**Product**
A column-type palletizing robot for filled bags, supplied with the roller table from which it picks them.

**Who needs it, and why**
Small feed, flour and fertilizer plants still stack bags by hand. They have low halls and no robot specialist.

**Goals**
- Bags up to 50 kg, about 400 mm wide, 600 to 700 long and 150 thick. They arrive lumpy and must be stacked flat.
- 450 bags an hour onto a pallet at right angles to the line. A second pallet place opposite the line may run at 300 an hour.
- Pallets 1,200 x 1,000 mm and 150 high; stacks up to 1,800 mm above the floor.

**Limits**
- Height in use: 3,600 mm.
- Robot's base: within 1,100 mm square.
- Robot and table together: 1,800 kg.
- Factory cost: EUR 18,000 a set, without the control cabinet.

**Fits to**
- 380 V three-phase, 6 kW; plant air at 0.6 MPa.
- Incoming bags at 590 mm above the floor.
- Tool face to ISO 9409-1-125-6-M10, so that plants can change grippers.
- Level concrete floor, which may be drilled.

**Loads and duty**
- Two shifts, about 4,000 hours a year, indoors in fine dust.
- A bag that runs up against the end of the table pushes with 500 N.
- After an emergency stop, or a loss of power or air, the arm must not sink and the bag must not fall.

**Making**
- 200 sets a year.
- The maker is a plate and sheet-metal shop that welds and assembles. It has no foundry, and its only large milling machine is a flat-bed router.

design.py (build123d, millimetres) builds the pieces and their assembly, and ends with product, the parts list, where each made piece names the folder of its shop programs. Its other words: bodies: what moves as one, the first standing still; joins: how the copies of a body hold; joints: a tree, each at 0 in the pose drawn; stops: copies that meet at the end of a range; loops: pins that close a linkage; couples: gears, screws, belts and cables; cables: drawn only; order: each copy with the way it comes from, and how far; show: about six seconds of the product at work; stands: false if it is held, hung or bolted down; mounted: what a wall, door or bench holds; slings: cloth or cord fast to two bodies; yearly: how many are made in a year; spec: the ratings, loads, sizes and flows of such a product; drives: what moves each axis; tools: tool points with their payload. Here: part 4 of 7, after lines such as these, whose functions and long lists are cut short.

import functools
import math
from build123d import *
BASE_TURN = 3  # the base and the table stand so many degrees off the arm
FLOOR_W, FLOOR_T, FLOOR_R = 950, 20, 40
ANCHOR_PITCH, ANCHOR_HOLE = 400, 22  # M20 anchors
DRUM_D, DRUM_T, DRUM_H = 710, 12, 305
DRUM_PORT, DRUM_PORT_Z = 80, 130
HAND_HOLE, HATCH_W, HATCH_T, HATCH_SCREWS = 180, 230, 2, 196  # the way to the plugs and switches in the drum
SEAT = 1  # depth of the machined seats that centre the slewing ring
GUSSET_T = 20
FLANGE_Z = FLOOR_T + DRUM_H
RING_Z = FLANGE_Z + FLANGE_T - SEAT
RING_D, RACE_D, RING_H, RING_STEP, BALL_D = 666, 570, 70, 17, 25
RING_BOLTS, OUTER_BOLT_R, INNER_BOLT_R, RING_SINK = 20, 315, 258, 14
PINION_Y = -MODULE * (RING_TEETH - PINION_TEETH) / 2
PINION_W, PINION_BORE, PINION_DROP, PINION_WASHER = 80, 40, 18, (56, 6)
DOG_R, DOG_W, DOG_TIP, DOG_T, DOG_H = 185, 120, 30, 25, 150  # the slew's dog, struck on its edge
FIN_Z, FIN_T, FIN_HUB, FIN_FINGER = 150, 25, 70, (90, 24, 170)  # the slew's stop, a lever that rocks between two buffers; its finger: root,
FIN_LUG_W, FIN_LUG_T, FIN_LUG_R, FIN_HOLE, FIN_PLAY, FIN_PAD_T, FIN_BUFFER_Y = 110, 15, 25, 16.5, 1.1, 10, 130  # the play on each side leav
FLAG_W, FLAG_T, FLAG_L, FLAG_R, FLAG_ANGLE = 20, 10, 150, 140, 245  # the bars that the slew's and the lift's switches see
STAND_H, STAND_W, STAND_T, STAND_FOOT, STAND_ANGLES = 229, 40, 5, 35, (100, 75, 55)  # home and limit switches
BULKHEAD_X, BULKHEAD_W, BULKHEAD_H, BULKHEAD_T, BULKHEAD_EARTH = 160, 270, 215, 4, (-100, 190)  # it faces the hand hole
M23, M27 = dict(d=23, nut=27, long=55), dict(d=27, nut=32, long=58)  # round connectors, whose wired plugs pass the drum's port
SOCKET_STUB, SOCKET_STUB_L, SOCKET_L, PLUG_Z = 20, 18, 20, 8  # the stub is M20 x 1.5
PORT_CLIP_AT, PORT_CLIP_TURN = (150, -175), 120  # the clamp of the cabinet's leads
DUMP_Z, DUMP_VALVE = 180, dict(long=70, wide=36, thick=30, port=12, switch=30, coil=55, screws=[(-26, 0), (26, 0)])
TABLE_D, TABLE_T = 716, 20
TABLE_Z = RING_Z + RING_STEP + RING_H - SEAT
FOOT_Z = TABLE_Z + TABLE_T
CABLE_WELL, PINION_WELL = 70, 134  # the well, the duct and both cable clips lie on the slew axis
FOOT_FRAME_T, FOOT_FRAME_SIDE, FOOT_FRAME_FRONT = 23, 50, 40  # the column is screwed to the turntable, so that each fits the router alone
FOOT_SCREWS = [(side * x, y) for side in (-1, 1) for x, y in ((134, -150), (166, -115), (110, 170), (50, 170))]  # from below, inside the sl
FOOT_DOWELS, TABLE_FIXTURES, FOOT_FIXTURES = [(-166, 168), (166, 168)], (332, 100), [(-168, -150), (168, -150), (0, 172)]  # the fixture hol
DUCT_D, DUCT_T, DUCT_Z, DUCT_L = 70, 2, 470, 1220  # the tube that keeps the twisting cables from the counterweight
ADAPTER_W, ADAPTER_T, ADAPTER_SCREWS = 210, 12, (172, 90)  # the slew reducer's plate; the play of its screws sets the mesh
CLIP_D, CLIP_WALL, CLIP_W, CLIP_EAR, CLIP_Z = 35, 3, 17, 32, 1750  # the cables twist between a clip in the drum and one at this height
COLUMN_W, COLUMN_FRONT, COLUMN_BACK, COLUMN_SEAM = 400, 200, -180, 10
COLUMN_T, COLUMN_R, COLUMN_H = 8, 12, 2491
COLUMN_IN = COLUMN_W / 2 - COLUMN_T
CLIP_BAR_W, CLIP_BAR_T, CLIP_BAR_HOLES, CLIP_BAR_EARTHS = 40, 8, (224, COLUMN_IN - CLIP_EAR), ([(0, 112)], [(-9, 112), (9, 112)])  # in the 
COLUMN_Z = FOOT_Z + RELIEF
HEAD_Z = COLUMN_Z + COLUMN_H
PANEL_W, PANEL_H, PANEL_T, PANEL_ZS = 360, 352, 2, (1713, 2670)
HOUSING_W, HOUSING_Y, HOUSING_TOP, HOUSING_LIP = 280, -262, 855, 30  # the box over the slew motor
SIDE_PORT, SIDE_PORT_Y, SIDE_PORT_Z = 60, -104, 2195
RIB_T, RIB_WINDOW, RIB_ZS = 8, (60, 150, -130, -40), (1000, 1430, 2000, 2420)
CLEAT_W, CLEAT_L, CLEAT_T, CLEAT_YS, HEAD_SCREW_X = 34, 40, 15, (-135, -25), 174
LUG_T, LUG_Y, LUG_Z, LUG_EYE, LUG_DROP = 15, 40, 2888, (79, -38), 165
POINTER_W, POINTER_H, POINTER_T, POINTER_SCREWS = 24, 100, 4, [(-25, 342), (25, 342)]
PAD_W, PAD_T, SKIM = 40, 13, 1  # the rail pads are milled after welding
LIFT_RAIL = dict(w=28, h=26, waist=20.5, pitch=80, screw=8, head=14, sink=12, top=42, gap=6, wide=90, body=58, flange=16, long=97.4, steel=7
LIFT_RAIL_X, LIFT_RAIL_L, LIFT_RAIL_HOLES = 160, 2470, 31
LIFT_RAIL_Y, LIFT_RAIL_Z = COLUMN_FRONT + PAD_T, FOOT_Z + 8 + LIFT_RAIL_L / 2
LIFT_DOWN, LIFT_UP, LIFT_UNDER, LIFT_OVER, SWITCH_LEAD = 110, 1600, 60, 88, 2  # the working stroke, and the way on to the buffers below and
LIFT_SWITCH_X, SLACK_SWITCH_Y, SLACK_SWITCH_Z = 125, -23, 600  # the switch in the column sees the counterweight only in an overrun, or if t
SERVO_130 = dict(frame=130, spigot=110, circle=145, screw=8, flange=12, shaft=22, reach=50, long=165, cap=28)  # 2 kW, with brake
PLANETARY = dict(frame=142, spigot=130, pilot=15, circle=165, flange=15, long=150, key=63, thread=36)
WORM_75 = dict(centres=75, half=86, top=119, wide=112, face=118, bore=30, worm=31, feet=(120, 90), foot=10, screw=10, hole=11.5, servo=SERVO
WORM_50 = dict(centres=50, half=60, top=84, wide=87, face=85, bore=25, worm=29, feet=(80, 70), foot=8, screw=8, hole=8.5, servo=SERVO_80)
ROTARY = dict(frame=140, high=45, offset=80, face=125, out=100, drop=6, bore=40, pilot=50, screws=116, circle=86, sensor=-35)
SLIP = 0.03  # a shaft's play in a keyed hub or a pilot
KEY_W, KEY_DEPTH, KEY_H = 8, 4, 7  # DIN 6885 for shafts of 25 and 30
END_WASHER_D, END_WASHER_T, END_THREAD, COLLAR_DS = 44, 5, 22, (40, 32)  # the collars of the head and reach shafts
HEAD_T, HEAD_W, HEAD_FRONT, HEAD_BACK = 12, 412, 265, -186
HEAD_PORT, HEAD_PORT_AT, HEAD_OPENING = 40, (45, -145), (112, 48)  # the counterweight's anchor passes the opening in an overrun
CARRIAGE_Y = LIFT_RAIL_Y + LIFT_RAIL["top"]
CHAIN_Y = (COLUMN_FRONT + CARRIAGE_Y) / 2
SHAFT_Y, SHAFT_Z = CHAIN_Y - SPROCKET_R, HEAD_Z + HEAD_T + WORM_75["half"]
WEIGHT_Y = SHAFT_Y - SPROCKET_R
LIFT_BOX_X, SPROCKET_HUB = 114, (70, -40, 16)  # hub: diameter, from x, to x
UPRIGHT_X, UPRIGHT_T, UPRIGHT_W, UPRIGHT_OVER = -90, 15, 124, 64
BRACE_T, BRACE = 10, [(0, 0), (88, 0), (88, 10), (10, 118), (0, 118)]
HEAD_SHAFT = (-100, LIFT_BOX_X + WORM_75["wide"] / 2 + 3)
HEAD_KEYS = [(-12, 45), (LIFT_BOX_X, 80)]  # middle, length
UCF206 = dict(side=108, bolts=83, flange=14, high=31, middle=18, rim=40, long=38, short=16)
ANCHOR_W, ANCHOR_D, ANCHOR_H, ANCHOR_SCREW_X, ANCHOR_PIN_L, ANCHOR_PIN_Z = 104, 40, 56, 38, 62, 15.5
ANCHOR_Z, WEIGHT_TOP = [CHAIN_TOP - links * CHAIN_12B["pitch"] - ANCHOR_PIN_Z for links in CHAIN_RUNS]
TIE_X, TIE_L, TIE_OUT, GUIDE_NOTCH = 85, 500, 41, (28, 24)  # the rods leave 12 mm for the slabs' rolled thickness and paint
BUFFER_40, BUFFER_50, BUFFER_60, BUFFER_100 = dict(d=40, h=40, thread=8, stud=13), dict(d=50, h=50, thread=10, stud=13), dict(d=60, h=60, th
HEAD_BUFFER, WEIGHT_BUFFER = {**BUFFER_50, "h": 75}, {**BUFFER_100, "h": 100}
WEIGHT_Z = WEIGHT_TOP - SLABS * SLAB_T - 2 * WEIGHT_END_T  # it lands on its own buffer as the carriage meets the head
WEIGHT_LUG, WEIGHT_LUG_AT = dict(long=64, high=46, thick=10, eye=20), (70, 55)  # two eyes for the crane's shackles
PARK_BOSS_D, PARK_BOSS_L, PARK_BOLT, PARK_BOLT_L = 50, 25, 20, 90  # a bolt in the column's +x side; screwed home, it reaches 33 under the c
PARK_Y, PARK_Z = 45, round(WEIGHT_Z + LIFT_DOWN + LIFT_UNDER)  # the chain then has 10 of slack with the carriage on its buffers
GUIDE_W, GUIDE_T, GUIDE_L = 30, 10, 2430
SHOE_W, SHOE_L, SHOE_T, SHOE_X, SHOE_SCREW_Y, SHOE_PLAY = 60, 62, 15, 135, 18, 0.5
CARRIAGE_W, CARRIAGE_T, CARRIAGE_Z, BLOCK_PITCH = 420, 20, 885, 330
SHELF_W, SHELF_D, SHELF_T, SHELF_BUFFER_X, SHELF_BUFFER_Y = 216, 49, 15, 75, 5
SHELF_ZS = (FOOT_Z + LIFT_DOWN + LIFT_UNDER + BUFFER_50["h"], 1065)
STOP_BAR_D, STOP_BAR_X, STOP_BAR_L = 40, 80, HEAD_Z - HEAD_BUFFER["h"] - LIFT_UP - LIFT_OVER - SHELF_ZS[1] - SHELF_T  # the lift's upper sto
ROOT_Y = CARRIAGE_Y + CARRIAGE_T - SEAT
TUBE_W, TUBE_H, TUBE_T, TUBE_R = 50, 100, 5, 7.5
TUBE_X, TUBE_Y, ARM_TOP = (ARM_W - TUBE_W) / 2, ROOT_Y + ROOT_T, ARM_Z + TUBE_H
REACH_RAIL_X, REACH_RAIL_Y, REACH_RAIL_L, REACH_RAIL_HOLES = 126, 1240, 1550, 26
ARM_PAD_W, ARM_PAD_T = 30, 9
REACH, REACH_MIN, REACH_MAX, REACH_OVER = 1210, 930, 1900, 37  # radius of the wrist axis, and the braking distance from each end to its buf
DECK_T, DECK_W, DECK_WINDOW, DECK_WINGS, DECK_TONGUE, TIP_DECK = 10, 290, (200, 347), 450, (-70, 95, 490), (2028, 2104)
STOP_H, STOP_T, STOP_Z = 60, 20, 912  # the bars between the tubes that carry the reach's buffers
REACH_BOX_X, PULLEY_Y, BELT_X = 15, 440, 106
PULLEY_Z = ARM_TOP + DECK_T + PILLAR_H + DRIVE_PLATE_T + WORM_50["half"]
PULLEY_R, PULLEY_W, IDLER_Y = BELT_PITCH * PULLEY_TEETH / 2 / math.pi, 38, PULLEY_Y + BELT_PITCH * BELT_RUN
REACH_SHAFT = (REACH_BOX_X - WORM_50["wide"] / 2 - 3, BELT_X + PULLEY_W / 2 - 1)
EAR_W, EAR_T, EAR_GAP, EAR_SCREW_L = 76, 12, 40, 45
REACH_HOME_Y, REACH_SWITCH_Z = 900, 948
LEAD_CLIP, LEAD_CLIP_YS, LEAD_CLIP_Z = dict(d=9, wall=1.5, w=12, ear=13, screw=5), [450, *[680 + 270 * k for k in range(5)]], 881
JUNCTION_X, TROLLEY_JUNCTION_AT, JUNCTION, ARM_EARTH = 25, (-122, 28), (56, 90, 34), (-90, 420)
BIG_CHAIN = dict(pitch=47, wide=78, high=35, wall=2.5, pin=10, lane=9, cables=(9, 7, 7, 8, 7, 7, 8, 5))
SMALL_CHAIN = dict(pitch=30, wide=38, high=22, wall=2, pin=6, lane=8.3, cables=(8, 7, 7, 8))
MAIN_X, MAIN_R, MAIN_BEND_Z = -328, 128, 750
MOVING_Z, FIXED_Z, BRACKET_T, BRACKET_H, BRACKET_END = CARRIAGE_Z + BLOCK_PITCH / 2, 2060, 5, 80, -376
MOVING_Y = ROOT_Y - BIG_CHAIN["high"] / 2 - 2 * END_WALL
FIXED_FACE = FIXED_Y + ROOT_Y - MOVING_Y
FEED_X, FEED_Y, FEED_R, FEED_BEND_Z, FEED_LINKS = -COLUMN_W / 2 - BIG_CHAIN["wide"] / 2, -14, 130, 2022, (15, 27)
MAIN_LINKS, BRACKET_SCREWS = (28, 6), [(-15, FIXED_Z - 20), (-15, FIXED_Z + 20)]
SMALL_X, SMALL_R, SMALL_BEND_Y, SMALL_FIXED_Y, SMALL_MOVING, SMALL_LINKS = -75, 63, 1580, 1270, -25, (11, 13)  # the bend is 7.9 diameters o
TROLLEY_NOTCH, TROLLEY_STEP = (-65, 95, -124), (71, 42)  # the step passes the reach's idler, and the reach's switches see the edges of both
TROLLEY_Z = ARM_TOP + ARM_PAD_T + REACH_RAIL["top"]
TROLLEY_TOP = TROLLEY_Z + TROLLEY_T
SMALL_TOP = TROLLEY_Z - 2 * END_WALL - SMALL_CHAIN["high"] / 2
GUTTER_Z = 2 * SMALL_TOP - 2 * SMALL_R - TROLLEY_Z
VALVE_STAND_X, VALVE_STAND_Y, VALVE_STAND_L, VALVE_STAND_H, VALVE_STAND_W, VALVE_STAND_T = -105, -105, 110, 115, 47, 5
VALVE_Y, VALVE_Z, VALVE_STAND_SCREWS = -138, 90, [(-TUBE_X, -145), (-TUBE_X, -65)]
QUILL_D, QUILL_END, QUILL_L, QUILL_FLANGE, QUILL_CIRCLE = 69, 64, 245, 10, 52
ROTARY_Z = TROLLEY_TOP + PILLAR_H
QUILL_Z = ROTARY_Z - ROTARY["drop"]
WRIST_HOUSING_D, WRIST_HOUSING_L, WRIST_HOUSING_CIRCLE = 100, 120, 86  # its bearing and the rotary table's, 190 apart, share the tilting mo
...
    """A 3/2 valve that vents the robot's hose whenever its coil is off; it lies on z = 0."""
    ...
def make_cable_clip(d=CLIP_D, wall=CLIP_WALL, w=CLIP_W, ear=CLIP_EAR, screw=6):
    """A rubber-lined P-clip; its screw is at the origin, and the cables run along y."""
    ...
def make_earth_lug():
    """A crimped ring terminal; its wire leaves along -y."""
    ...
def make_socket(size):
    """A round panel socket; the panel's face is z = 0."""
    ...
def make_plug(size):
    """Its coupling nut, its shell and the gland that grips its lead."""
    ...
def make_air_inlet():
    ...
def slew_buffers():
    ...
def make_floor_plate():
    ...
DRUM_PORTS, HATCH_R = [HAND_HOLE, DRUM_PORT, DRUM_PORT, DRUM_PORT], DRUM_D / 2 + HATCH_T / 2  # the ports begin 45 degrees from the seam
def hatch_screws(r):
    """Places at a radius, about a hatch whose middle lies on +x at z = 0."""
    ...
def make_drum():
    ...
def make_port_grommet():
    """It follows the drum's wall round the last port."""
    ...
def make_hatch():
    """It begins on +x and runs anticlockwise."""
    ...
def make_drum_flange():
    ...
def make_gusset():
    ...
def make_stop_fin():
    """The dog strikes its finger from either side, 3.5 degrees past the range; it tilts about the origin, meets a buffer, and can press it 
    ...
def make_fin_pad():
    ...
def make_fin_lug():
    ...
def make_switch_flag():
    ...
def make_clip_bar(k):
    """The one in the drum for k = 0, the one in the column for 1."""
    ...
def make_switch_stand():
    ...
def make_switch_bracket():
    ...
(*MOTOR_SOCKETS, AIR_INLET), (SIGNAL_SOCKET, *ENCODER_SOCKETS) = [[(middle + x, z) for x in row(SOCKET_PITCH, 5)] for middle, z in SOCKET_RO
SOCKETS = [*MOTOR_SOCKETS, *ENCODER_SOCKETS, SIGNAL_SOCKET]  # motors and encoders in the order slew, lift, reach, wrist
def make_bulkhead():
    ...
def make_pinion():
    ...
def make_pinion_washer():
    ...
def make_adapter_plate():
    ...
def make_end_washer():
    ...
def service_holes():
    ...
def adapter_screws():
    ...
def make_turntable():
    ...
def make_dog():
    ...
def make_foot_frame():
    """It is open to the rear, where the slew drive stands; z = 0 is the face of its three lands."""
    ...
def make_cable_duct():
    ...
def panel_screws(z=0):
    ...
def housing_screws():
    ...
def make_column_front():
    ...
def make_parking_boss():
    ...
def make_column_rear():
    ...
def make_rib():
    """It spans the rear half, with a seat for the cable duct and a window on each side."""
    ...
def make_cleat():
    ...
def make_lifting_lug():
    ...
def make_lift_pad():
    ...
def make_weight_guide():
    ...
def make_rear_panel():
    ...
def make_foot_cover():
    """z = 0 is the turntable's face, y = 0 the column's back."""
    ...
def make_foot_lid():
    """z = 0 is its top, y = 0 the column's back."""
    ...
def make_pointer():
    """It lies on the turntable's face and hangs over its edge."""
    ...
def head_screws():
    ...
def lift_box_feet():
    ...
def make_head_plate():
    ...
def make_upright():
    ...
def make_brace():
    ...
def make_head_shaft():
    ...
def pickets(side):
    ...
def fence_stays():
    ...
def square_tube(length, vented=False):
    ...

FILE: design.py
def make_leg():
    return square_tube(SIDE_Z - LEG_Z)


def make_stretcher():
    return square_tube(2 * (SIDE_X - LEG))


def make_bed_rib():
    return square_tube(2 * (SIDE_X - SIDE_T), True)


def make_foot_plate():
    with BuildPart() as plate:
        extrude(rect(-LEG / 2, LEG / 2, -LEG / 2, LEG / 2, LEG_R), FOOT_PLATE_T)
        Hole(8)
    return plate.part


def make_motor_plate():
    w = MOTOR_PLATE_W / 2
    with BuildPart() as plate:
        extrude(rect(-w, w, -MOTOR_BASE_L / 2, LEG_YS[0] + LEG / 2 - ROLLER_YS[0], 6), MOTOR_PLATE_T)
        holes(grid(*JACKS), 12)
        holes([TABLE_EARTH], 6)
    return plate.part


def make_motor_base():
    w, half = MOTOR_PLATE_W / 2 + 5, MOTOR_BASE_L / 2 + 5
    with BuildPart() as base:
        extrude(rect(-w, w, -half, half, 6), MOTOR_PLATE_T)
        holes(grid(*GEAR_MOTOR["holes"]), 8)
        holes(grid(*JACKS), CLEAR[12])
    return base.part


def make_belt_bed():
    """z = 0 is its top; its two free edges are folded down."""
    y0, y1 = BED_Y
    with BuildPart() as bed:
        extrude(Plane.YZ * strip([(y1, -BED_LIP), (y1, 0), (y0, 0), (y0, -BED_LIP)], BED_T), BED_W / 2, both=True)
    return bed.part


def make_take_up_lug():
    w, h = TAKE_UP_LUG
    with BuildPart() as lug:
        extrude(outline([(-w / 2, 0), (w / 2, 0), (w / 2, h, 8), (-w / 2, h, 8)]), END_T)
        holes([(0, ROLLER_Z - END_TOP)], CLEAR[8])
    return lug.part

def make_chain_guard(k):
    """The long guard for k = 0, the short one for 1; x = 0 is the side plate's outer face."""
    t, (y0, y1) = GUARD_T, GUARD_YS[k]
    with BuildPart() as guard:
        extrude(at(0, y0, 0, -Y) * strip([(GUARD_W, GUARD_TOP - 25), (GUARD_W, GUARD_TOP), (-t, GUARD_TOP), (-t, GUARD_Z)], t), y1 - y0, dir=Y)
        bores([at(0, y, GUARD_Z + 7, X) for y in GUARD_SCREW_YS[k]], CLEAR[5], t)
    return guard.part


def make_guard_end():
    with BuildPart() as plate:
        extrude(rect(-GUARD_T, GUARD_W, SIDE_TOP - 5, GUARD_TOP, 3), GUARD_T)
        holes(GUARD_END_SCREWS, CLEAR[5])
    return plate.part


def make_guard_lug():
    w, low, top = GUARD_LUG
    with BuildPart() as lug:
        extrude(outline([(SIDE_T, low), (w, SIDE_TOP, 5), (w, top, 5), (SIDE_T, top, 5)]), SIDE_T)
        holes(GUARD_END_SCREWS, 5)
    return lug.part


def make_drive_guard():
    """The tray round the drive chain; x = 0 is its outer face, z = 0 the table side's lower edge."""
    (deep, w, h), t = DRIVE_GUARD, DRIVE_GUARD_T
    with BuildPart() as guard:
        extrude(Plane.XZ * strip([(-SIDE_X - DRIVE_GUARD_X, -t), (0, -t), (0, -h), (deep, -h)], t), w / 2 - 2 * t, both=True)
        extrude(Pos(0, 0, 4 * t - h) * strip([(deep, w / 2), (0, w / 2), (0, -w / 2), (deep, -w / 2)], t), h - 8 * t)
        bores([at(x - DRIVE_GUARD_X, y - ROLLER_YS[0]) for x, y in DRIVE_GUARD_SCREWS], CLEAR[5], t)
    return guard.part


def press_stop():
    """The screw whose head ends the arm's upward swing, about its pivot."""
    return tuple(Vector(-PRESS_STOP, (PRESS_ARM[1] + CAP_HEAD[10][0]) / 2).rotate(Axis.Z, -PRESS_SWING))[:2]


def make_press_stand():
    """It stands on two of the bed's ribs, beside the bed; the origin is the arm's pivot."""
    (toe, front, back, top, t), foot = PRESS_STAND, BED_Z - PRESS_PIVOT[1]
    with BuildPart() as stand:
        extrude(outline([(toe, foot), (back, foot), (back, top, 40), (front, top, 15), (front, PRESS_LEDGE, 20), (toe, PRESS_LEDGE, 6)]), t)
        holes([(0, 0), press_stop()], 10)
    return stand.part


def make_press_pad():
    length, w, t = PRESS_PAD
    with BuildPart() as pad:
        extrude(rect(-w / 2, w / 2, -length / 2, length / 2, 4), t)
        Hole(BUFFER_40["thread"] / 2)
    return pad.part


def make_press_arm():
    """It trails from its pivot at the origin, and holds the drum motor's axle by its flats."""
    length, w, t = PRESS_ARM
    with BuildPart() as arm:
        extrude(slot(length + w, w, -length / 2), t)
        with BuildSketch():
            with Locations((-length, 0)):
                Circle(PRESS_AXLE / 2 + 0.25)
                Rectangle(w, PRESS_FLATS + 0.5, mode=Mode.INTERSECT)
        extrude(amount=t, mode=CUT)
        Hole(EYE_PIN / 2 + 0.1)
        bores([at(-length, w / 2, t / 2, Y)], 6, w / 2)
    return arm.part


def hood_nuts(side):
    """Places on the outer faces of a hood side's flanges."""
    x = side * HOOD_SCREW_X
    return [at(x, y, HOOD_TOP - HOOD_T) for y in ROOF_SCREW_YS] + [at(x, y, z, way) for y, way in zip(HOOD_Y, (-Y, Y)) for z in FASCIA_SCREW_ZS]


def make_hood_side(side):
    t, x, top, (y0, y1) = HOOD_T, SIDE_X + HOOD_T, HOOD_TOP - HOOD_T, HOOD_Y
    fold = lambda points: strip([(side * a, b) for a, b in points][::side], t)
    with BuildPart() as panel:
        block(side * SIDE_X, side * x, y0 + 2 * t, y1 - 2 * t, HOOD_Z, top - 2 * t)
        extrude(Pos(0, 0, SIDE_TOP + 8) * fold([(x - HOOD_FLANGE, y0), (x, y0), (x, y1), (x - HOOD_FLANGE, y1)]), top - 4 * t - SIDE_TOP - 8)
        extrude(at(0, y0 + 2 * t, 0, -Y) * fold([(x, top - 10), (x, top), (x - HOOD_FLANGE, top)]), y1 - y0 - 4 * t, dir=Y)
        bores([at(side * x, y, HOOD_Z + 13, X * side) for y in HOOD_FOOT_YS], CLEAR[5], t)
        extrude(at(side * x, 0, 0, X) * slot(TAKE_UP + 24, 24, TAIL_Y, ROLLER_Z), t, dir=X * -side, mode=CUT)
        bores(hood_nuts(side), CLINCH_HOLE, t)
    return panel.part


def roof_screws():
    return [(x, y) for x in row(2 * HOOD_SCREW_X, 2) for y in ROOF_SCREW_YS]


def fascia_screws():
    return [(x, z) for x in row(2 * HOOD_SCREW_X, 2) for z in FASCIA_SCREW_ZS]


def make_hood_roof():
    with BuildPart() as roof:
        extrude(rect(-SIDE_X - HOOD_T, SIDE_X + HOOD_T, HOOD_Y[0] - HOOD_T, HOOD_Y[1] + HOOD_T, 2), HOOD_T)
        holes(roof_screws(), CLEAR[5])
    return roof.part


def make_fascia():
    with BuildPart() as fascia:
        extrude(rect(-SIDE_X - HOOD_T, SIDE_X + HOOD_T, FASCIA_Z, HOOD_TOP - HOOD_T, 2), HOOD_T)
        holes(fascia_screws(), CLEAR[5])
        holes([(x, CURTAIN_SCREW_Z) for x in CURTAIN_SCREW_XS], CLINCH_HOLE)
    return fascia.part


def make_curtain():
    with BuildPart() as curtain:
        extrude(rect(-CURTAIN_W / 2, CURTAIN_W / 2, CURTAIN_Z, CURTAIN_SCREW_Z + 11), HOOD_T)
        for x in row(CURTAIN_W / CURTAIN_STRIPS, CURTAIN_STRIPS - 1):
            extrude(rect(x - 1, x + 1, CURTAIN_Z - 5, FASCIA_Z - 10, 1), HOOD_T, mode=CUT)
        for x in row(LANE + FITTING_T, 2):  # the side guides pass here
            extrude(rect(INFEED_X + x - 4, INFEED_X + x + 4, CURTAIN_Z - 5, WING_Z + WING_H / 2 + 5, 2), HOOD_T, mode=CUT)
        holes([(x, CURTAIN_SCREW_Z) for x in CURTAIN_SCREW_XS], CLEAR[5])
    return curtain.part


def make_curtain_strip():
    with BuildPart() as bar:
        extrude(rect(-CURTAIN_W / 2, CURTAIN_W / 2, -11, 11, 2), HOOD_T)
        holes([(x, 0) for x in CURTAIN_SCREW_XS], CLEAR[5])
    return bar.part


def make_stay():
    """A post that is bolted on at x = 0, with a lip for a slider; its slots set the height."""
    h = STAY_TOP - STAY_Z
    with BuildPart() as stay:
        extrude(Plane.XZ * strip([(STAY_LIP, h), (0, h), (0, 0)], STAY_T, STAY_R), STAY_W / 2, both=True)
        for z in STAY_BOLT_ZS:
            extrude(Plane.YZ * slot(28, CLEAR[8], 0, z - STAY_Z + 6, 90), STAY_T, mode=CUT)
        holes([(STAY_SCREW, 0)], 8)
    return stay.part


def make_slider(length=SLIDER_L):
    with BuildPart() as slider:
        block(0, length, -STAY_W / 2, STAY_W / 2, 0, SLIDER_T)
        extrude(slot(length - 70, CLEAR[8], length / 2 + 25), SLIDER_T, mode=CUT)
    return slider.part


def slider_bolts():
    return [(0, y) for y in row(SLIDER_BOLTS, 2)]


def make_slider_head():
    with BuildPart() as head:
        extrude(rect(-STAY_W / 2, STAY_W / 2, -FENCE_H / 2, FENCE_H / 2, 3), SLIDER_T)
        holes(slider_bolts(), CLEAR[8])
    return head.part


def make_strap():
    w, h, t = STRAP
    with BuildPart() as strap:
        extrude(rect(-w / 2, w / 2, -h / 2, h / 2, 3), t)
        holes(slider_bolts(), 8)
    return strap.part


def channel(high):
    """The lipped section of the fence and the guides; the bags meet its face at x = 0, and it is open toward -x."""
    half = [(0, high / 2), (-CHANNEL_DEEP, high / 2), (-CHANNEL_DEEP, high / 2 - CHANNEL_LIP)]
    return strip([(x, -y) for x, y in half[::-1]] + half, FITTING_T)


def make_fence():
    """The end stop; the bags meet its face at y = 0. Its lips run out toward the ends."""
    end, root, tip = FENCE_L / 2, FENCE_H / 2 - 2 * FITTING_T - 2, FENCE_H / 2 - CHANNEL_LIP
    with BuildPart() as fence:
        extrude(Plane.YZ * channel(FENCE_H), end, both=True)
        for side in (-1, 1):
            taper = outline([(side * (end - LIP_TAPER), -tip), (side * end, -root), (side * end, root), (side * (end - LIP_TAPER), tip)])
            extrude(at(0, -CHANNEL_DEEP, 0, -Y) * taper, FITTING_T, dir=Y, mode=CUT)
    return fence.part


def make_wing():
    """A side guide; the origin lies behind its slider, on the face that the bags meet, and +x is outward."""
    t, (middle, length) = FITTING_T, WING_SLOT
    with BuildPart() as wing:
        extrude(strip([(WING_TAB, WING_MOUTH), (WING_FLARE, WING_MOUTH), (0, WING_KNEE), (0, WING_TIP)], t), WING_H / 2 - 2 * t - 1, both=True)
        extrude(at(0, WING_TIP, 0, Y, -X) * channel(WING_H), WING_CHANNEL - WING_TIP, dir=Y)
        extrude(Plane.YZ * slot(60, 30, WING_TIP + 35, 0, 90), t, mode=CUT)
        extrude(at(0, WING_MOUTH, 0, -Y) * slot(length, CLEAR[8], middle), t, mode=CUT)
    return wing.part


def make_wing_post():
    w, h, t = WING_POST
    with BuildPart() as post:
        extrude(outline([(-w / 2, 0), (w / 2, 0), (w / 2, h, 10), (-w / 2, h, 10)]), t)
        holes([(0, WING_Z - ROLLER_Z - ROLLER_D / 2)], 8)
    return post.part


def make_picket():
    with BuildPart() as picket:
        extrude(rect(-PICKET_W / 2, PICKET_W / 2, 0, PICKET_H, 3), PICKET_T)
        extrude(slot(104, CLEAR[8], 0, 60, 90), PICKET_T, mode=CUT)
        extrude(slot(36, CLEAR[8], 0, PICKET_H - 26, 90), PICKET_T, mode=CUT)
        holes([(0, PICKET_SCREW)], 6)
    return picket.part


def make_picket_tab():
    w, (length, t) = PICKET_W / 2, PICKET_TAB
    with BuildPart() as tab:
        extrude(outline([(-w, 0), (w, 0), (w, length, 4), (-w, length, 4)]), t)
    return tab.part


def make_sensor_bar():
    l, h = SENSOR_BAR
    with BuildPart() as bar:
        extrude(rect(-l / 2, l / 2, -h / 2, h / 2, 3), FITTING_T)
        for x in row(l / 2 - 10, 2):
            extrude(slot(l / 2 - 60, 19, x), FITTING_T, mode=CUT)
        holes([(x, 0) for x in row(PICKET_PITCH, 2)], CLEAR[6])
        Hole(SWITCH_D / 2)  # M12 x 1
    return bar.part


# ================================================================ assembly
COPIES, BODIES, STANDARD = {}, {"base": []}, {}


def put(bodies, name, piece, places):
    """Copies of a piece. With several bodies, each takes an equal share of the places in turn."""
    bodies, places = [bodies] if isinstance(bodies, str) else bodies, places if isinstance(places, list) else [places]
    for k, place in enumerate(places):
        COPIES.setdefault(name, []).append(place)
        BODIES.setdefault(bodies[k * len(bodies) // len(places)], []).append(f"{name}-{len(COPIES[name])}")
    return [place * piece for place in places]


def fasten(bodies, name, size, places):
    """Copies of a standard part, such as "ISO4762 M8x25"."""
    STANDARD[name] = {"bought": size}
    norm, numbers = size.split()
    d, *rest = [float(v) if "." in v else int(v) for v in numbers.lstrip("M").split("x")]
    makers = {"ISO4762": make_cap_screw, "ISO7380": make_button_screw, "ISO4017": make_hex_bolt, "ISO4026": make_set_screw, "ISO4032": make_nut, "ISO7040": make_lock_nut, "ISO7089": make_washer, "ISO2338": make_dowel,
              "ISO4035": lambda d, pitch: make_nut(d, d / 2), "CLINCH": lambda d: make_clinch_nut(), "ROD": make_tie_rod}
    return put(bodies, name, makers[norm](d, *rest), places)


def spots(frame, points, z=0, flip=False):
    """Places at points (x, y) of a frame."""
    return [frame * at(x, y, z, -Z if flip else Z) for x, y in points]


def raised(places, z):
    return [place * Pos(0, 0, z) for place in places]


def both_claws(*places):
    return [Pos(0, REACH) * Rot(0, 0, turn) * place for turn in (0, 180) for place in places]


WORLD, BASE = Location(), Rot(0, 0, BASE_TURN)
TABLE = BASE * Pos(TABLE_X, 0)
BULKHEAD = BASE * at(BULKHEAD_X, 0, FLOOR_T, X)
SOCKET_SEATS = spots(BULKHEAD, SOCKETS)
PLUGS, PORT_CLIP = raised(SOCKET_SEATS, PLUG_Z), BASE * Pos(*PORT_CLIP_AT, FLOOR_T) * Rot(0, 0, PORT_CLIP_TURN)
FIN = BASE * at(-DOG_R, 0, FIN_Z, X)
FIN_FACE, FIN_PAD_Z = FIN_T / 2 + FIN_PLAY + FIN_LUG_T, FIN_Z - FIN_HUB / 2 - FIN_PAD_T
DUMP = BULKHEAD * at(0, DUMP_Z, -BULKHEAD_T, -Z, -X)
HATCH = BASE * at(z=FLOOR_T + DRUM_PORT_Z)
CLIP_FACE = CLIP_D / 2 + CLIP_WALL
CLIPS = [at(-CLIP_EAR, -CLIP_FACE, z, Y, -X) for z in (FLOOR_T + CLIP_BAR_HOLES[0], CLIP_Z)]
CLIP_SCREWS = [CLIPS[0] * at(z=2), CLIPS[1] * at(up=-Z), PORT_CLIP * at(z=2)]
CLIP_BARS = [at(-CLIP_EAR, -CLIP_FACE - CLIP_BAR_T, FLOOR_T, Y, -X), at(-COLUMN_IN, 2 - CLIP_FACE + CLIP_BAR_T, CLIP_Z, -Y, -Z)]
SLEW_SWITCHES = [BASE * Rot(0, 0, a) * at(FLAG_R, 0, FLOOR_T + STAND_H) for a in STAND_ANGLES]
SLACK_SWITCH = at(COLUMN_IN - TAB_HOLE, SLACK_SWITCH_Y, SLACK_SWITCH_Z, Y)
LIFT_SWITCH_Z = CARRIAGE_Z + CARRIAGE_W / 2 + TAB_HOLE
LIFT_SWITCHES = [at(x, CARRIAGE_Y + SEAT, LIFT_SWITCH_Z, -Y, -Z) for x in (LIFT_SWITCH_X, -LIFT_SWITCH_X)]
LIFT_FLAGS = [at(x, COLUMN_FRONT + FLAG_T / 2, LIFT_SWITCH_Z + z) for x, z in ((LIFT_SWITCH_X, -LIFT_DOWN - SWITCH_LEAD - FLAG_L), (-LIFT_SWITCH_X, LIFT_UP + SWITCH_LEAD))]
REACH_SWITCH_YS = (REACH_MIN - SWITCH_LEAD + TROLLEY_NOTCH[2], REACH_HOME_Y, REACH_MAX + SWITCH_LEAD + TROLLEY_STEP[1])
REACH_SWITCHES = [at(TUBE_X - TUBE_W / 2 - TAB_HOLE, y, REACH_SWITCH_Z) for y in REACH_SWITCH_YS]
WRIST_SWITCH = at(0, REACH + WRIST_BUFFER_Y, ROTARY_Z + ROTARY["high"], -Z)
SWITCH_SEATS = [*SLEW_SWITCHES, SLACK_SWITCH, *LIFT_SWITCHES, *REACH_SWITCHES, WRIST_SWITCH]
SWITCHES, SWITCHED = SWITCH_SEATS[:4] + raised(SWITCH_SEATS[4:], SWITCH_SET), ["base"] * 3 + ["column"] + ["carriage"] * 5 + ["trolley"]
LEAD_CLIPS = [at(TUBE_X - TUBE_W / 2, y, LEAD_CLIP_Z, -X, Z) for y in LEAD_CLIP_YS]
REDUCER = at(0, PINION_Y, FOOT_Z + ADAPTER_T)
PINION = REDUCER * Rot(0, 0, -90)
PINION_END = PINION * at(z=-PINION_DROP - PINION_W, up=-Z)
SLEW_MOTOR = REDUCER * at(z=PLANETARY["long"])
BACK = at(0, COLUMN_BACK, 0, -Y)
LIFT_RAILS = [at(x, LIFT_RAIL_Y, LIFT_RAIL_Z, Y, Z) for x in row(2 * LIFT_RAIL_X, 2)]
RAIL_CLAMPS = [at(side * LIFT_RAIL_X, LIFT_RAIL_Y, CARRIAGE_Z, Y, Z * side) for side in (-1, 1)]
HEAD_AXIS = at(0, SHAFT_Y, SHAFT_Z, X)
LIFT_BOX = at(LIFT_BOX_X, SHAFT_Y, SHAFT_Z, -X, -Y)
LIFT_MOTOR = LIFT_BOX * worm_seat(WORM_75) * Rot(0, 0, 90)
HEAD_BEARING = HEAD_AXIS * Pos(0, 0, UPRIGHT_X)
HEAD_INSERT = HEAD_BEARING * Pos(0, 0, UCF206["middle"]) * Rot(0, 0, 90)
WEIGHT = at(0, WEIGHT_Y)
WEIGHT_LUGS = [WEIGHT * Rot(0, 0, a) * at(WEIGHT_LUG_AT[0], WEIGHT_LUG_AT[1] + WEIGHT_LUG["thick"] / 2, WEIGHT_TOP, -Y) for a in (0, 180)]
PARK = at(COLUMN_W / 2, PARK_Y, PARK_Z, X)
SHOES = [WEIGHT * Rot(0, 0, a) * at(SHOE_X, 0, z, way) for z, way in ((WEIGHT_Z, -Z), (WEIGHT_TOP, Z)) for a in (0, 180)]
SHOE_SEATS = [shoe * Pos(0, y, SHOE_T) for shoe in SHOES for y in row(2 * SHOE_SCREW_Y, 2)]
TIES = [(x, 0) for x in row(2 * TIE_X, 2)]
TIE_SEATS = spots(WEIGHT, TIES, WEIGHT_Z, True) + spots(WEIGHT, TIES, WEIGHT_TOP)
ANCHORS, ANCHOR_HOLES = [at(0, CHAIN_Y, ANCHOR_Z), at(0, WEIGHT_Y, WEIGHT_TOP)], [(x, 0) for x in row(2 * ANCHOR_SCREW_X, 2)]
SHELVES = [at(0, CHAIN_Y, z) for z in SHELF_ZS]
STOP_BARS = spots(SHELVES[1], [(x, SHELF_BUFFER_Y) for x in row(2 * STOP_BAR_X, 2)], SHELF_T)
CARRIAGE = at(0, ROOT_Y, CARRIAGE_Z, -Y)  # on its front face, looking at the column
MAIN_CHAIN = at(MAIN_X, MOVING_Y - MAIN_R, MAIN_BEND_Z, X)
MAIN_ENDS = [at(MAIN_X, FIXED_FACE, FIXED_Z, -Y), at(MAIN_X, ROOT_Y, MOVING_Z, -Y)]
FEED_CHAIN = at(FEED_X, FEED_Y, FEED_BEND_Z, X, -Y)
REACH_RAILS = [at(x, REACH_RAIL_Y, ARM_TOP + ARM_PAD_T, Z, Y) for x in row(2 * REACH_RAIL_X, 2)]
DECK_Z = ARM_TOP + DECK_T
STOP_REACH = REACH_OVER + WRIST_HOUSING_D / 2 + BUFFER_60["h"]
STOPS = [at(0, REACH_MIN - STOP_REACH, STOP_Z, -Y), at(0, REACH_MAX + STOP_REACH, STOP_Z, Y)]
REACH_AXIS = at(0, PULLEY_Y, PULLEY_Z, X, Z)
REACH_BOX = REACH_AXIS * Pos(0, 0, REACH_BOX_X)
REACH_MOTOR = REACH_BOX * worm_seat(WORM_50)
PULLEY, IDLER = at(BELT_X, PULLEY_Y, PULLEY_Z, X), at(BELT_X, IDLER_Y, PULLEY_Z, X)
EARS = [at(x, IDLER_Y - EAR_W / 2, PULLEY_Z, -Y) for x in (BELT_X - (EAR_GAP + EAR_T) / 2, BELT_X + (EAR_GAP + EAR_T) / 2)]
TROLLEY = at(0, REACH)
JUNCTIONS = [at(JUNCTION_X, TUBE_Y, CARRIAGE_Z, Y, Z), TROLLEY * at(*TROLLEY_JUNCTION_AT, TROLLEY_TOP, Z, -X)]
ROTARY_TABLE, ROTARY_SCREWS = TROLLEY * at(z=ROTARY_Z), grid(ROTARY["screws"], ROTARY["screws"])
WRIST_MOTOR = ROTARY_TABLE * at(0, -ROTARY["offset"], ROTARY["face"])
SMALL = at(SMALL_X, SMALL_BEND_Y, SMALL_TOP - SMALL_R, X, Z)
SMALL_ENDS = [at(SMALL_X, SMALL_FIXED_Y, GUTTER_Z, Z, -X), TROLLEY * at(SMALL_X, SMALL_MOVING, TROLLEY_Z, -Z)]
MAIN_CLAMPS, SMALL_CLAMPS = [end * saddle_of(BIG_CHAIN) for end in MAIN_ENDS], [end * saddle_of(SMALL_CHAIN) for end in SMALL_ENDS]
POSTS = [TROLLEY * at(side * POST_X, WRIST_BUFFER_Y, TROLLEY_TOP, Z, X * -side) for side in (-1, 1)]
DOG_Z = QUILL_Z - QUILL_FLANGE - WRIST_DOG_T
VALVE_AT = TROLLEY * at(VALVE_STAND_X, VALVE_Y, TROLLEY_TOP + VALVE_Z, X)
BRANCHES, SUPPLY, EXHAUSTS = [VALVE_AT * port for port in valve_ports()[0]], VALVE_AT * valve_ports()[1], [VALVE_AT * port for port in valve_ports()[2]]
CLAW = at(0, CLAW_Y, CLAW_Z, X)
INSERTS = [CLAW * Pos(0, 0, -PROFILE_X), CLAW * Pos(0, 0, PROFILE_X) * Rot(180, 0, 0)]
CYLINDER_AT = at(CYLINDER_X, CYLINDER_Y, PIN_Z, Y, -Z)
CYLINDER_BACK = CYLINDER_AT * Pos(0, 0, -CYLINDER["long"])
FLOW_CONTROLS, PILOT_CHECKS = [both_claws(CYLINDER_AT * at(0, CYLINDER["side"] / 2, z, Y, -X)) for z in cylinder_ports()]
ROD_END = at(CYLINDER_X, PIN_Y, PIN_Z, Y, -Z)
PIVOT = at(-PROFILE_X - PROFILE / 2, PIVOT_Y, PROFILE_Z, -X)
PILLOW_FEET = [at(x, CLAW_Y + y, PROFILE_Z - PROFILE / 2, -Z, Y) for x, y in grid(2 * PROFILE_X, UCP205["bolts"])]
PLATE_FEET = [TROLLEY * at(x, y, PROFILE_Z + PROFILE / 2, Z, Y) for x, y in grid(2 * PROFILE_X, 2 * PLATE_SCREW_Y)]
PIVOT_FEET = spots(PIVOT, [(x, 0) for x in row(2 * PIVOT_SCREW_Y, 2)])
END_WASHERS = [HEAD_AXIS * at(z=HEAD_SHAFT[1] + 1), REACH_AXIS * at(z=REACH_SHAFT[0] - 1, up=-Z), REACH_AXIS * at(z=REACH_SHAFT[1] + 1)]
ROLLERS = [TABLE * at(0, y, ROLLER_Z, X) * Rot(0, 0, 180 * k) for k, y in enumerate(ROLLER_YS)]
TAIL, PRESS_HINGE = TABLE * at(0, TAIL_Y, ROLLER_Z, X), TABLE * at(INFEED_X, *PRESS_PIVOT, X)
PRESS, PRESS_ARMS = PRESS_HINGE * Pos(-PRESS_ARM[0], 0), [PRESS_HINGE * at(z=z) for z in (-PRESS_X - PRESS_ARM[2], PRESS_X)]
PRESS_PADS = [TABLE * at(INFEED_X + x, PRESS_PIVOT[0] + PRESS_PAD_Y, PRESS_PIVOT[1] + PRESS_LEDGE) for x in row(2 * PRESS_X + PRESS_ARM[2], 2)]
TAKE_UPS = [TABLE * at(x, SIDE_Y[1] + END_T, END_TOP, -Y) for x in row(2 * TAKE_UP_X, 2)]
GUARD_END = TABLE * at(-SIDE_X, SIDE_Y[0], 0, -Y)
WINGS = [TABLE * at(INFEED_X + side * LANE / 2, WING_Y, WING_Z, Z * side, X * side) for side in (-1, 1)]
WING_SEATS = [wing * at(WING_POST_X, WING_MOUTH - FITTING_T, 0, -Y) for wing in WINGS]
GEAR_MOTOR_AT = TABLE * at(GEAR_MOTOR["x"], ROLLER_YS[0], GEAR_MOTOR_Z, X)
MOTOR_PLATE = TABLE * at(GEAR_MOTOR["x"], ROLLER_YS[0], STRETCHER_ZS[0] + LEG / 2)

MOTOR_BASE = MOTOR_PLATE * at(z=MOTOR_PLATE_T + JACK_GAP)
EARTHS = [BULKHEAD * at(*BULKHEAD_EARTH, 0, Z, -Y), *[s for bar, points in zip(CLIP_BARS, CLIP_BAR_EARTHS) for s in spots(bar, points, CLIP_BAR_T)], at(*ARM_EARTH, DECK_Z), MOTOR_PLATE * at(*TABLE_EARTH, MOTOR_PLATE_T, Z, Y)]
EARTHED = ["base", "base", "column", "column", "carriage", "base"]
LEGS = [(x, y) for x in row(2 * SIDE_X - LEG, 2) for y in LEG_YS]
SPACER = WASHER[8][2]  # washers hold what is bolted to the guarded side clear of the guard
STAYS = [TABLE * at(x, SIDE_Y[0] - END_T, STAY_Z, Z, -Y) for x in fence_stays()] + [TABLE * at(-SIDE_X - SPACER, WING_Y, STAY_Z + WING_RISE, Z, -X), TABLE * at(SIDE_X, WING_Y, STAY_Z + WING_RISE)]
SLIDER_HEADS = [TABLE * at(x, FENCE_Y - CHANNEL_DEEP, FENCE_Z, -Y) for x in fence_stays()] + [TABLE * at(INFEED_X + side * (LANE / 2 + CHANNEL_DEEP), WING_Y, WING_Z, X * side, Y * side) for side in (-1, 1)]
SLIDERS = [head * at(0, -SLIDER_T / 2, SLIDER_T, Y, Z) for head in SLIDER_HEADS]
STAY_BOLTS = [stay * at(STAY_T, 0, z - STAY_Z, X) for stay in STAYS for z in STAY_BOLT_ZS]
SLIDER_SEATS = [stay * Pos(STAY_SCREW, 0, STAY_TOP - STAY_Z + SLIDER_T) for stay in STAYS]
HEAD_SEATS = [s for head in SLIDER_HEADS for s in spots(head, slider_bolts(), SLIDER_T)]
AXLE_SEATS = [roller * at(z=side * SIDE_X, up=Z * side) for roller in [*ROLLERS, TAIL] for side in (-1, 1)]
SIDES = {-1: TABLE * at(-SIDE_X - SPACER, 0, 0, -X, -Y), 1: TABLE * at(SIDE_X, 0, 0, X)}
PICKETS = [SIDES[side] * Pos(side * y, low) for side in (-1, 1) for y, low in pickets(side)] + [SIDES[1] * Pos(*LONE_PICKET)]
SENSOR_BARS = [SIDES[side] * Pos(side * y, low + PICKET_SCREW, PICKET_T) for side, (y, low) in ((-1, NEAR_PICKETS), (1, FAR_PICKETS))]
PHOTO_EYE = SENSOR_BARS[1] * at(z=SWITCH_OUT - 5, up=-Z)
FASCIAS = [TABLE * at(0, HOOD_Y[0], 0, -Y), TABLE * at(0, HOOD_Y[1], 0, Y, -X)]
CLAWS, CYLINDERS, RODS = ([f"{end} {name}" for end in ("front", "rear")] for name in ("claw", "cylinder", "rod"))
ROLLER_BODIES = [f"roller {k + 1}" for k in range(len(ROLLER_YS))]
GRUB = lambda unit, bore: at(bore / 2 + 6, 0, unit.get("ring", unit["long"]) - unit["short"] - 4, X)

if __name__ == "__main__":
    main_pins, small_pins = u_pins(BIG_CHAIN, MAIN_R, *MAIN_LINKS), u_pins(SMALL_CHAIN, SMALL_R, *SMALL_LINKS)
    assembly = Compound(children=[
        # base and slewing ring
        *put("base", "Floor plate", make_floor_plate(), BASE),  # Floor plate
        *put("base", "Floor anchor", make_floor_anchor(), spots(BASE, grid(2 * ANCHOR_PITCH, 2 * ANCHOR_PITCH), FLOOR_T)),  # Floor anchor
        *put("base", "Drum", make_drum(), BASE * Pos(0, 0, FLOOR_T) * Rot(0, 0, -45)),  # Drum
        *put("base", "Hatch", make_hatch(), HATCH * Rot(0, 0, -math.degrees(HATCH_W / HATCH_R) / 2)),  # Hatch
        *fasten("base", "Hatch screw", "ISO7380 M6x12", [HATCH * place for place in hatch_screws(DRUM_D / 2 + HATCH_T)]),  # Hatch screw
        *put("base", "Drum flange", make_drum_flange(), BASE * at(z=FLANGE_Z)),  # Drum flange
        *put("base", "Gusset", make_gusset(), [BASE * Rot(0, 0, a) * at(DRUM_D / 2, GUSSET_T / 2, FLOOR_T, -Y) for a in (45, 135, 225, 315)]),  # Gusset
        *put("base", "Fin lug", make_fin_lug(), [FIN * at(z=z) for z in (-FIN_FACE, FIN_FACE - FIN_LUG_T)]),  # Fin lug
        *put("stop fin", "Stop fin", make_stop_fin(), FIN * at(z=-FIN_T / 2)),  # Stop fin
        *put("stop fin", "Fin pad", make_fin_pad(), spots(BASE, slew_buffers(), FIN_PAD_Z)),  # Fin pad
        *fasten("base", "Fin bolt", "ISO4762 M16x80", FIN * at(z=-FIN_FACE, up=-Z)),  # Fin bolt
        *fasten("base", "Fin nut", "ISO7040 M16", FIN * at(z=FIN_FACE)),  # Fin nut
        *put("base", "Slew buffer", make_buffer(BUFFER_100), spots(BASE, slew_buffers(), FLOOR_T)),  # Slew buffer
        *put("base", "Switch stand", make_switch_stand(), SLEW_SWITCHES),  # Switch stand
        *put(SWITCHED, "Proximity switch", make_switch(), SWITCHES),  # Proximity switch
        *fasten(SWITCHED, "Switch nut", "ISO4035 M12x1", SWITCH_SEATS),  # Switch nut
        *put("base", "Bulkhead", make_bulkhead(), BULKHEAD),  # Bulkhead
        *put("base", "Socket", make_socket(M23), SOCKET_SEATS[:4]),  # Socket
        *put("base", "Encoder socket", make_socket(M23), SOCKET_SEATS[4:8]),  # Encoder socket
        *put("base", "Signal socket", make_socket(M27), SOCKET_SEATS[8]),  # Signal socket
        *fasten("base", "Socket nut", "ISO4035 M20x1.5", spots(BULKHEAD, SOCKETS, -BULKHEAD_T, True)),  # Socket nut
        *put("base", "Motor plug", make_plug(M23), PLUGS[:4]),  # Motor plug
        *put("base", "Encoder plug", make_plug(M23), PLUGS[4:8]),  # Encoder plug
        *put("base", "Signal plug", make_plug(M27), PLUGS[8]),  # Signal plug
        *put("base", "Port grommet", make_port_grommet(), BASE * Pos(0, 0, FLOOR_T) * Rot(0, 0, -45)),  # Port grommet
        *put("base", "Air inlet", make_air_inlet(), spots(BULKHEAD, [AIR_INLET])),  # Air inlet
        *fasten("base", "Air inlet nut", "ISO4035 M12x1", spots(BULKHEAD, [AIR_INLET], -BULKHEAD_T, True)),  # Air inlet nut
        *put("base", "Dump valve", make_dump_valve(), DUMP),  # Dump valve
        *fasten("base", "Dump valve screw", "ISO4762 M4x35", spots(DUMP, DUMP_VALVE["screws"], DUMP_VALVE["thick"])),  # Dump valve screw
        *put("base", "Clip bar", make_clip_bar(0), CLIP_BARS[0]),  # Clip bar
        *put("column", "Upper clip bar", make_clip_bar(1), CLIP_BARS[1]),  # Upper clip bar
        *put(["base", "column", "base"], "Cable clip", make_cable_clip(), [*CLIPS, PORT_CLIP]),  # Cable clip
        *fasten(["base", "column", "base"], "Clip screw", "ISO4762 M6x10", CLIP_SCREWS),  # Clip screw
        *put(EARTHED, "Earth lug", make_earth_lug(), EARTHS),  # Earth lug
        *fasten(EARTHED, "Earth screw", "ISO4762 M6x10", raised(EARTHS, LUG_THICK)),  # Earth screw
        *put("base", "Inner ring", make_inner_ring(), BASE * at(z=RING_Z)),  # Inner ring
        *fasten("base", "Inner ring screw", "ISO4762 M16x80", spots(BASE, inner_ring_screws(), RING_Z + RING_H - RING_SINK)),  # Inner ring screw
        *put("column", "Outer ring", make_outer_ring(), at(z=RING_Z + RING_STEP)),  # Outer ring
        *fasten("column", "Turntable washer", "ISO7089 M16", spots(WORLD, ring_of(OUTER_BOLT_R, RING_BOLTS), FOOT_Z)),  # Turntable washer
        *fasten("column", "Turntable bolt", "ISO4017 M16x45", spots(WORLD, ring_of(OUTER_BOLT_R, RING_BOLTS), FOOT_Z + WASHER[16][2])),  # Turntable bolt
        # column
        *put("column", "Turntable", make_turntable(), at(z=TABLE_Z)),  # Turntable
        *put("column", "Dog", make_dog(), at(DOG_R - DOG_T / 2, 0, TABLE_Z, X)),  # Dog
        *put("column", "Switch flag", make_switch_flag(), [Rot(0, 0, FLAG_ANGLE) * at(FLAG_R, 0, TABLE_Z - FLAG_L, Z, Y), *LIFT_FLAGS]),  # Switch flag
        *put("column", "Service plug", make_service_plug(), spots(WORLD, service_holes(), FOOT_Z)),  # Service plug
        *fasten("column", "Foot dowel", "ISO2338 12x30", spots(WORLD, FOOT_DOWELS, FOOT_Z - 15)),  # Foot dowel
        *put("column", "Foot frame", make_foot_frame(), at(z=FOOT_Z)),  # Foot frame
        *fasten("column", "Foot screw", "ISO4762 M16x40", spots(WORLD, FOOT_SCREWS, TABLE_Z, True)),  # Foot screw
        *put("column", "Column front", make_column_front(), at(z=COLUMN_Z)),  # Column front
        *put("column", "Column rear", make_column_rear(), at(z=COLUMN_Z)),  # Column rear
        *put("column", "Rib", make_rib(), [at(z=z) for z in RIB_ZS]),  # Rib
        *put("column", "Cable duct", make_cable_duct(), at(z=DUCT_Z)),  # Cable duct
        *put("column", "Duct bush", make_duct_bush(), [at(z=DUCT_Z, up=-Z), at(z=DUCT_Z + DUCT_L)]),  # Duct bush
        *put("column", "Parking boss", make_parking_boss(), PARK),  # Parking boss
        *fasten("column", "Parking nut", f"ISO4032 M{PARK_BOLT}", PARK * at(z=PARK_BOSS_L)),  # Parking nut
        *fasten("column", "Parking bolt", f"ISO4017 M{PARK_BOLT}x{PARK_BOLT_L}", PARK * at(z=PARK_BOLT_L + 1 - COLUMN_T)),  # Parking bolt
        *put("column", "Cleat", make_cleat(), [at(x, y, HEAD_Z - CLEAT_T, Z, X * x) for x, y in head_screws()]),  # Cleat
        *put(SWITCHED[3:-1], "Switch bracket", make_switch_bracket(), SWITCH_SEATS[3:-1]),  # Switch bracket
        *put("column", "Weight guide", make_weight_guide(), [at(x, WEIGHT_Y, FOOT_Z + FOOT_FRAME_T + 10) for x in row(2 * COLUMN_IN - GUIDE_W, 2)]),  # Weight guide
        *put("column", "Lifting lug", make_lifting_lug(), [at(side * COLUMN_W / 2, LUG_Y + side * LUG_T / 2, LUG_Z, Y * -side, X * side) for side in (-1, 1)]),  # Lifting lug
        *put("column", "Lift pad", make_lift_pad(), raised(LIFT_RAILS, -PAD_T)),  # Lift pad
        *put("column", "Lift rail", make_rail(LIFT_RAIL, LIFT_RAIL_L, LIFT_RAIL_HOLES), LIFT_RAILS),  # Lift rail
        *fasten("column", "Lift rail screw", "ISO4762 M8x25", [rail * Pos(x, 0, LIFT_RAIL["h"] - LIFT_RAIL["sink"]) for rail in LIFT_RAILS for x in row(LIFT_RAIL["pitch"], LIFT_RAIL_HOLES)]),  # Lift rail screw
        *put("column", "Weight buffer", make_buffer(WEIGHT_BUFFER), WEIGHT * at(z=FOOT_Z)),  # Weight buffer
        *put("column", "Rear panel", make_rear_panel(), spots(BACK, [(0, z) for z in PANEL_ZS])),  # Rear panel
        *put("column", "Foot cover", make_foot_cover(), at(0, COLUMN_BACK, FOOT_Z)),  # Foot cover
        *put("column", "Foot lid", make_foot_lid(), at(0, COLUMN_BACK, HOUSING_TOP)),  # Foot lid
        *fasten("column", "Panel screw", "ISO7380 M6x10", spots(BACK, [s for z in PANEL_ZS for s in panel_screws(z)] + housing_screws(), PANEL_T)),  # Panel screw
        *put("column", "Pointer", make_pointer(), at(z=FOOT_Z)),  # Pointer
        *fasten("column", "Pointer screw", "ISO7380 M5x12", spots(WORLD, POINTER_SCREWS, FOOT_Z + POINTER_T)),  # Pointer screw
        *put("column", "Well grommet", make_grommet(CABLE_WELL, TABLE_T), at(z=TABLE_Z)),  # Well grommet
        *put("column", "Side grommet", make_grommet(SIDE_PORT, COLUMN_T), at(-COLUMN_W / 2, SIDE_PORT_Y, SIDE_PORT_Z, X)),  # Side grommet
        # slew drive
        *put("column", "Slew reducer", make_planetary_housing(), REDUCER),  # Slew reducer
        *put("slew rotor", "Slew reducer input", make_planetary_input(), REDUCER),  # Slew reducer input
        *put("pinion", "Slew reducer output", make_planetary_output(), PINION),  # Slew reducer output
        *put("pinion", "Pinion", make_pinion(), PINION * Pos(0, 0, -PINION_DROP - PINION_W)),  # Pinion
        *put("pinion", "Pinion washer", make_pinion_washer(), PINION_END),  # Pinion washer
        *fasten("pinion", "Pinion bolt", "ISO4017 M16x30", raised([PINION_END], PINION_WASHER[1])),  # Pinion bolt
        *put(["sprocket", "pulley", "pulley"], "End washer", make_end_washer(), END_WASHERS),  # End washer
        *fasten(["sprocket", "pulley", "pulley"], "End bolt", "ISO4017 M10x25", raised(END_WASHERS, END_WASHER_T)),  # End bolt
        *put("column", "Adapter plate", make_adapter_plate(), at(0, PINION_Y, FOOT_Z)),  # Adapter plate
        *fasten("column", "Reducer screw", "ISO4762 M10x25", spots(REDUCER, reducer_screws(), PLANETARY["flange"])),  # Reducer screw
        *fasten("column", "Adapter washer", "ISO7089 M12", spots(WORLD, adapter_screws(), FOOT_Z + ADAPTER_T)),  # Adapter washer
        *fasten("column", "Adapter screw", "ISO4762 M12x30", spots(WORLD, adapter_screws(), FOOT_Z + ADAPTER_T + WASHER[12][2])),  # Adapter screw
        *put("column", "Main motor", make_motor_case(SERVO_130), [SLEW_MOTOR, LIFT_MOTOR]),  # Main motor
        *put("column", "Main motor encoder", make_motor_encoder(SERVO_130), [SLEW_MOTOR, LIFT_MOTOR]),  # Main motor encoder
        *put(["slew rotor", "lift rotor"], "Main motor rotor", make_motor_rotor(SERVO_130), [SLEW_MOTOR, LIFT_MOTOR]),  # Main motor rotor
        *fasten("column", "Main motor screw", "ISO4762 M8x25", [s for motor in (SLEW_MOTOR, LIFT_MOTOR) for s in spots(motor, motor_screws(SERVO_130), SERVO_130["flange"])]),  # Main motor screw
        # head
        *put("column", "Head plate", make_head_plate(), at(z=HEAD_Z)),  # Head plate
        *fasten("column", "Head screw", "ISO4762 M12x25", spots(WORLD, head_screws(), HEAD_Z + HEAD_T)),  # Head screw
        *put("column", "Head grommet", make_grommet(HEAD_PORT, HEAD_T), at(*HEAD_PORT_AT, HEAD_Z)),  # Head grommet
        *put("column", "Upright", make_upright(), at(UPRIGHT_X - UPRIGHT_T, SHAFT_Y, HEAD_Z + HEAD_T, X)),  # Upright
        *put("column", "Brace", make_brace(), [at(UPRIGHT_X - UPRIGHT_T, SHAFT_Y + y - BRACE_T / 2, HEAD_Z + HEAD_T, Y, -X) for y in row(UPRIGHT_W - BRACE_T, 2)]),  # Brace
        *put("column", "Head bearing", make_flange_unit(), HEAD_BEARING),  # Head bearing
        *put("sprocket", "Head bearing insert", make_insert(UCF206, WORM_75["bore"]), HEAD_INSERT),  # Head bearing insert
        *fasten("sprocket", "Head grub screw", "ISO4026 M6x6", HEAD_INSERT * GRUB(UCF206, WORM_75["bore"] - SLIP)),  # Head grub screw
        *fasten("column", "Head bearing screw", "ISO4762 M10x30", spots(HEAD_BEARING, grid(UCF206["bolts"], UCF206["bolts"]), UCF206["flange"])),  # Head bearing screw
        *put("column", "Lift gearbox", make_worm_housing(WORM_75, False), LIFT_BOX),  # Lift gearbox
        *put("lift rotor", "Lift worm", make_worm(WORM_75), LIFT_MOTOR * worm_seat(WORM_75).inverse()),  # Lift worm
        *put("sprocket", "Lift worm wheel", make_worm_wheel(WORM_75), LIFT_BOX),  # Lift worm wheel
        *fasten("column", "Lift gearbox bolt", "ISO4017 M10x20", spots(WORLD, lift_box_feet(), HEAD_Z + HEAD_T + WORM_75["foot"])),  # Lift gearbox bolt
        *put("sprocket", "Head shaft", make_head_shaft(), HEAD_AXIS),  # Head shaft
        *put("sprocket", "Sprocket key", make_key(HEAD_KEYS[0][1]), HEAD_AXIS * at(0, WORM_75["bore"] / 2 - KEY_DEPTH, HEAD_KEYS[0][0], Y, Z)),  # Sprocket key
        *put("sprocket", "Lift wheel key", make_key(HEAD_KEYS[1][1]), HEAD_AXIS * at(0, WORM_75["bore"] / 2 - KEY_DEPTH, HEAD_KEYS[1][0], Y, Z)),  # Lift wheel key
        *put("sprocket", "Lift sprocket", make_lift_sprocket(), HEAD_AXIS),  # Lift sprocket
        *fasten("sprocket", "Sprocket set screw", "ISO4026 M8x16", HEAD_AXIS * at(0, WORM_75["bore"] / 2 - KEY_DEPTH + KEY_H + 16, SPROCKET_HUB[1] + 12, Y)),  # Sprocket set screw
        *put("column", "Lift chain front run", make_lift_chain(0), HEAD_AXIS),  # Lift chain front run
        *put("column", "Lift chain wrap", make_lift_chain(1), HEAD_AXIS),  # Lift chain wrap
        *put("column", "Lift chain rear run", make_lift_chain(2), HEAD_AXIS),  # Lift chain rear run
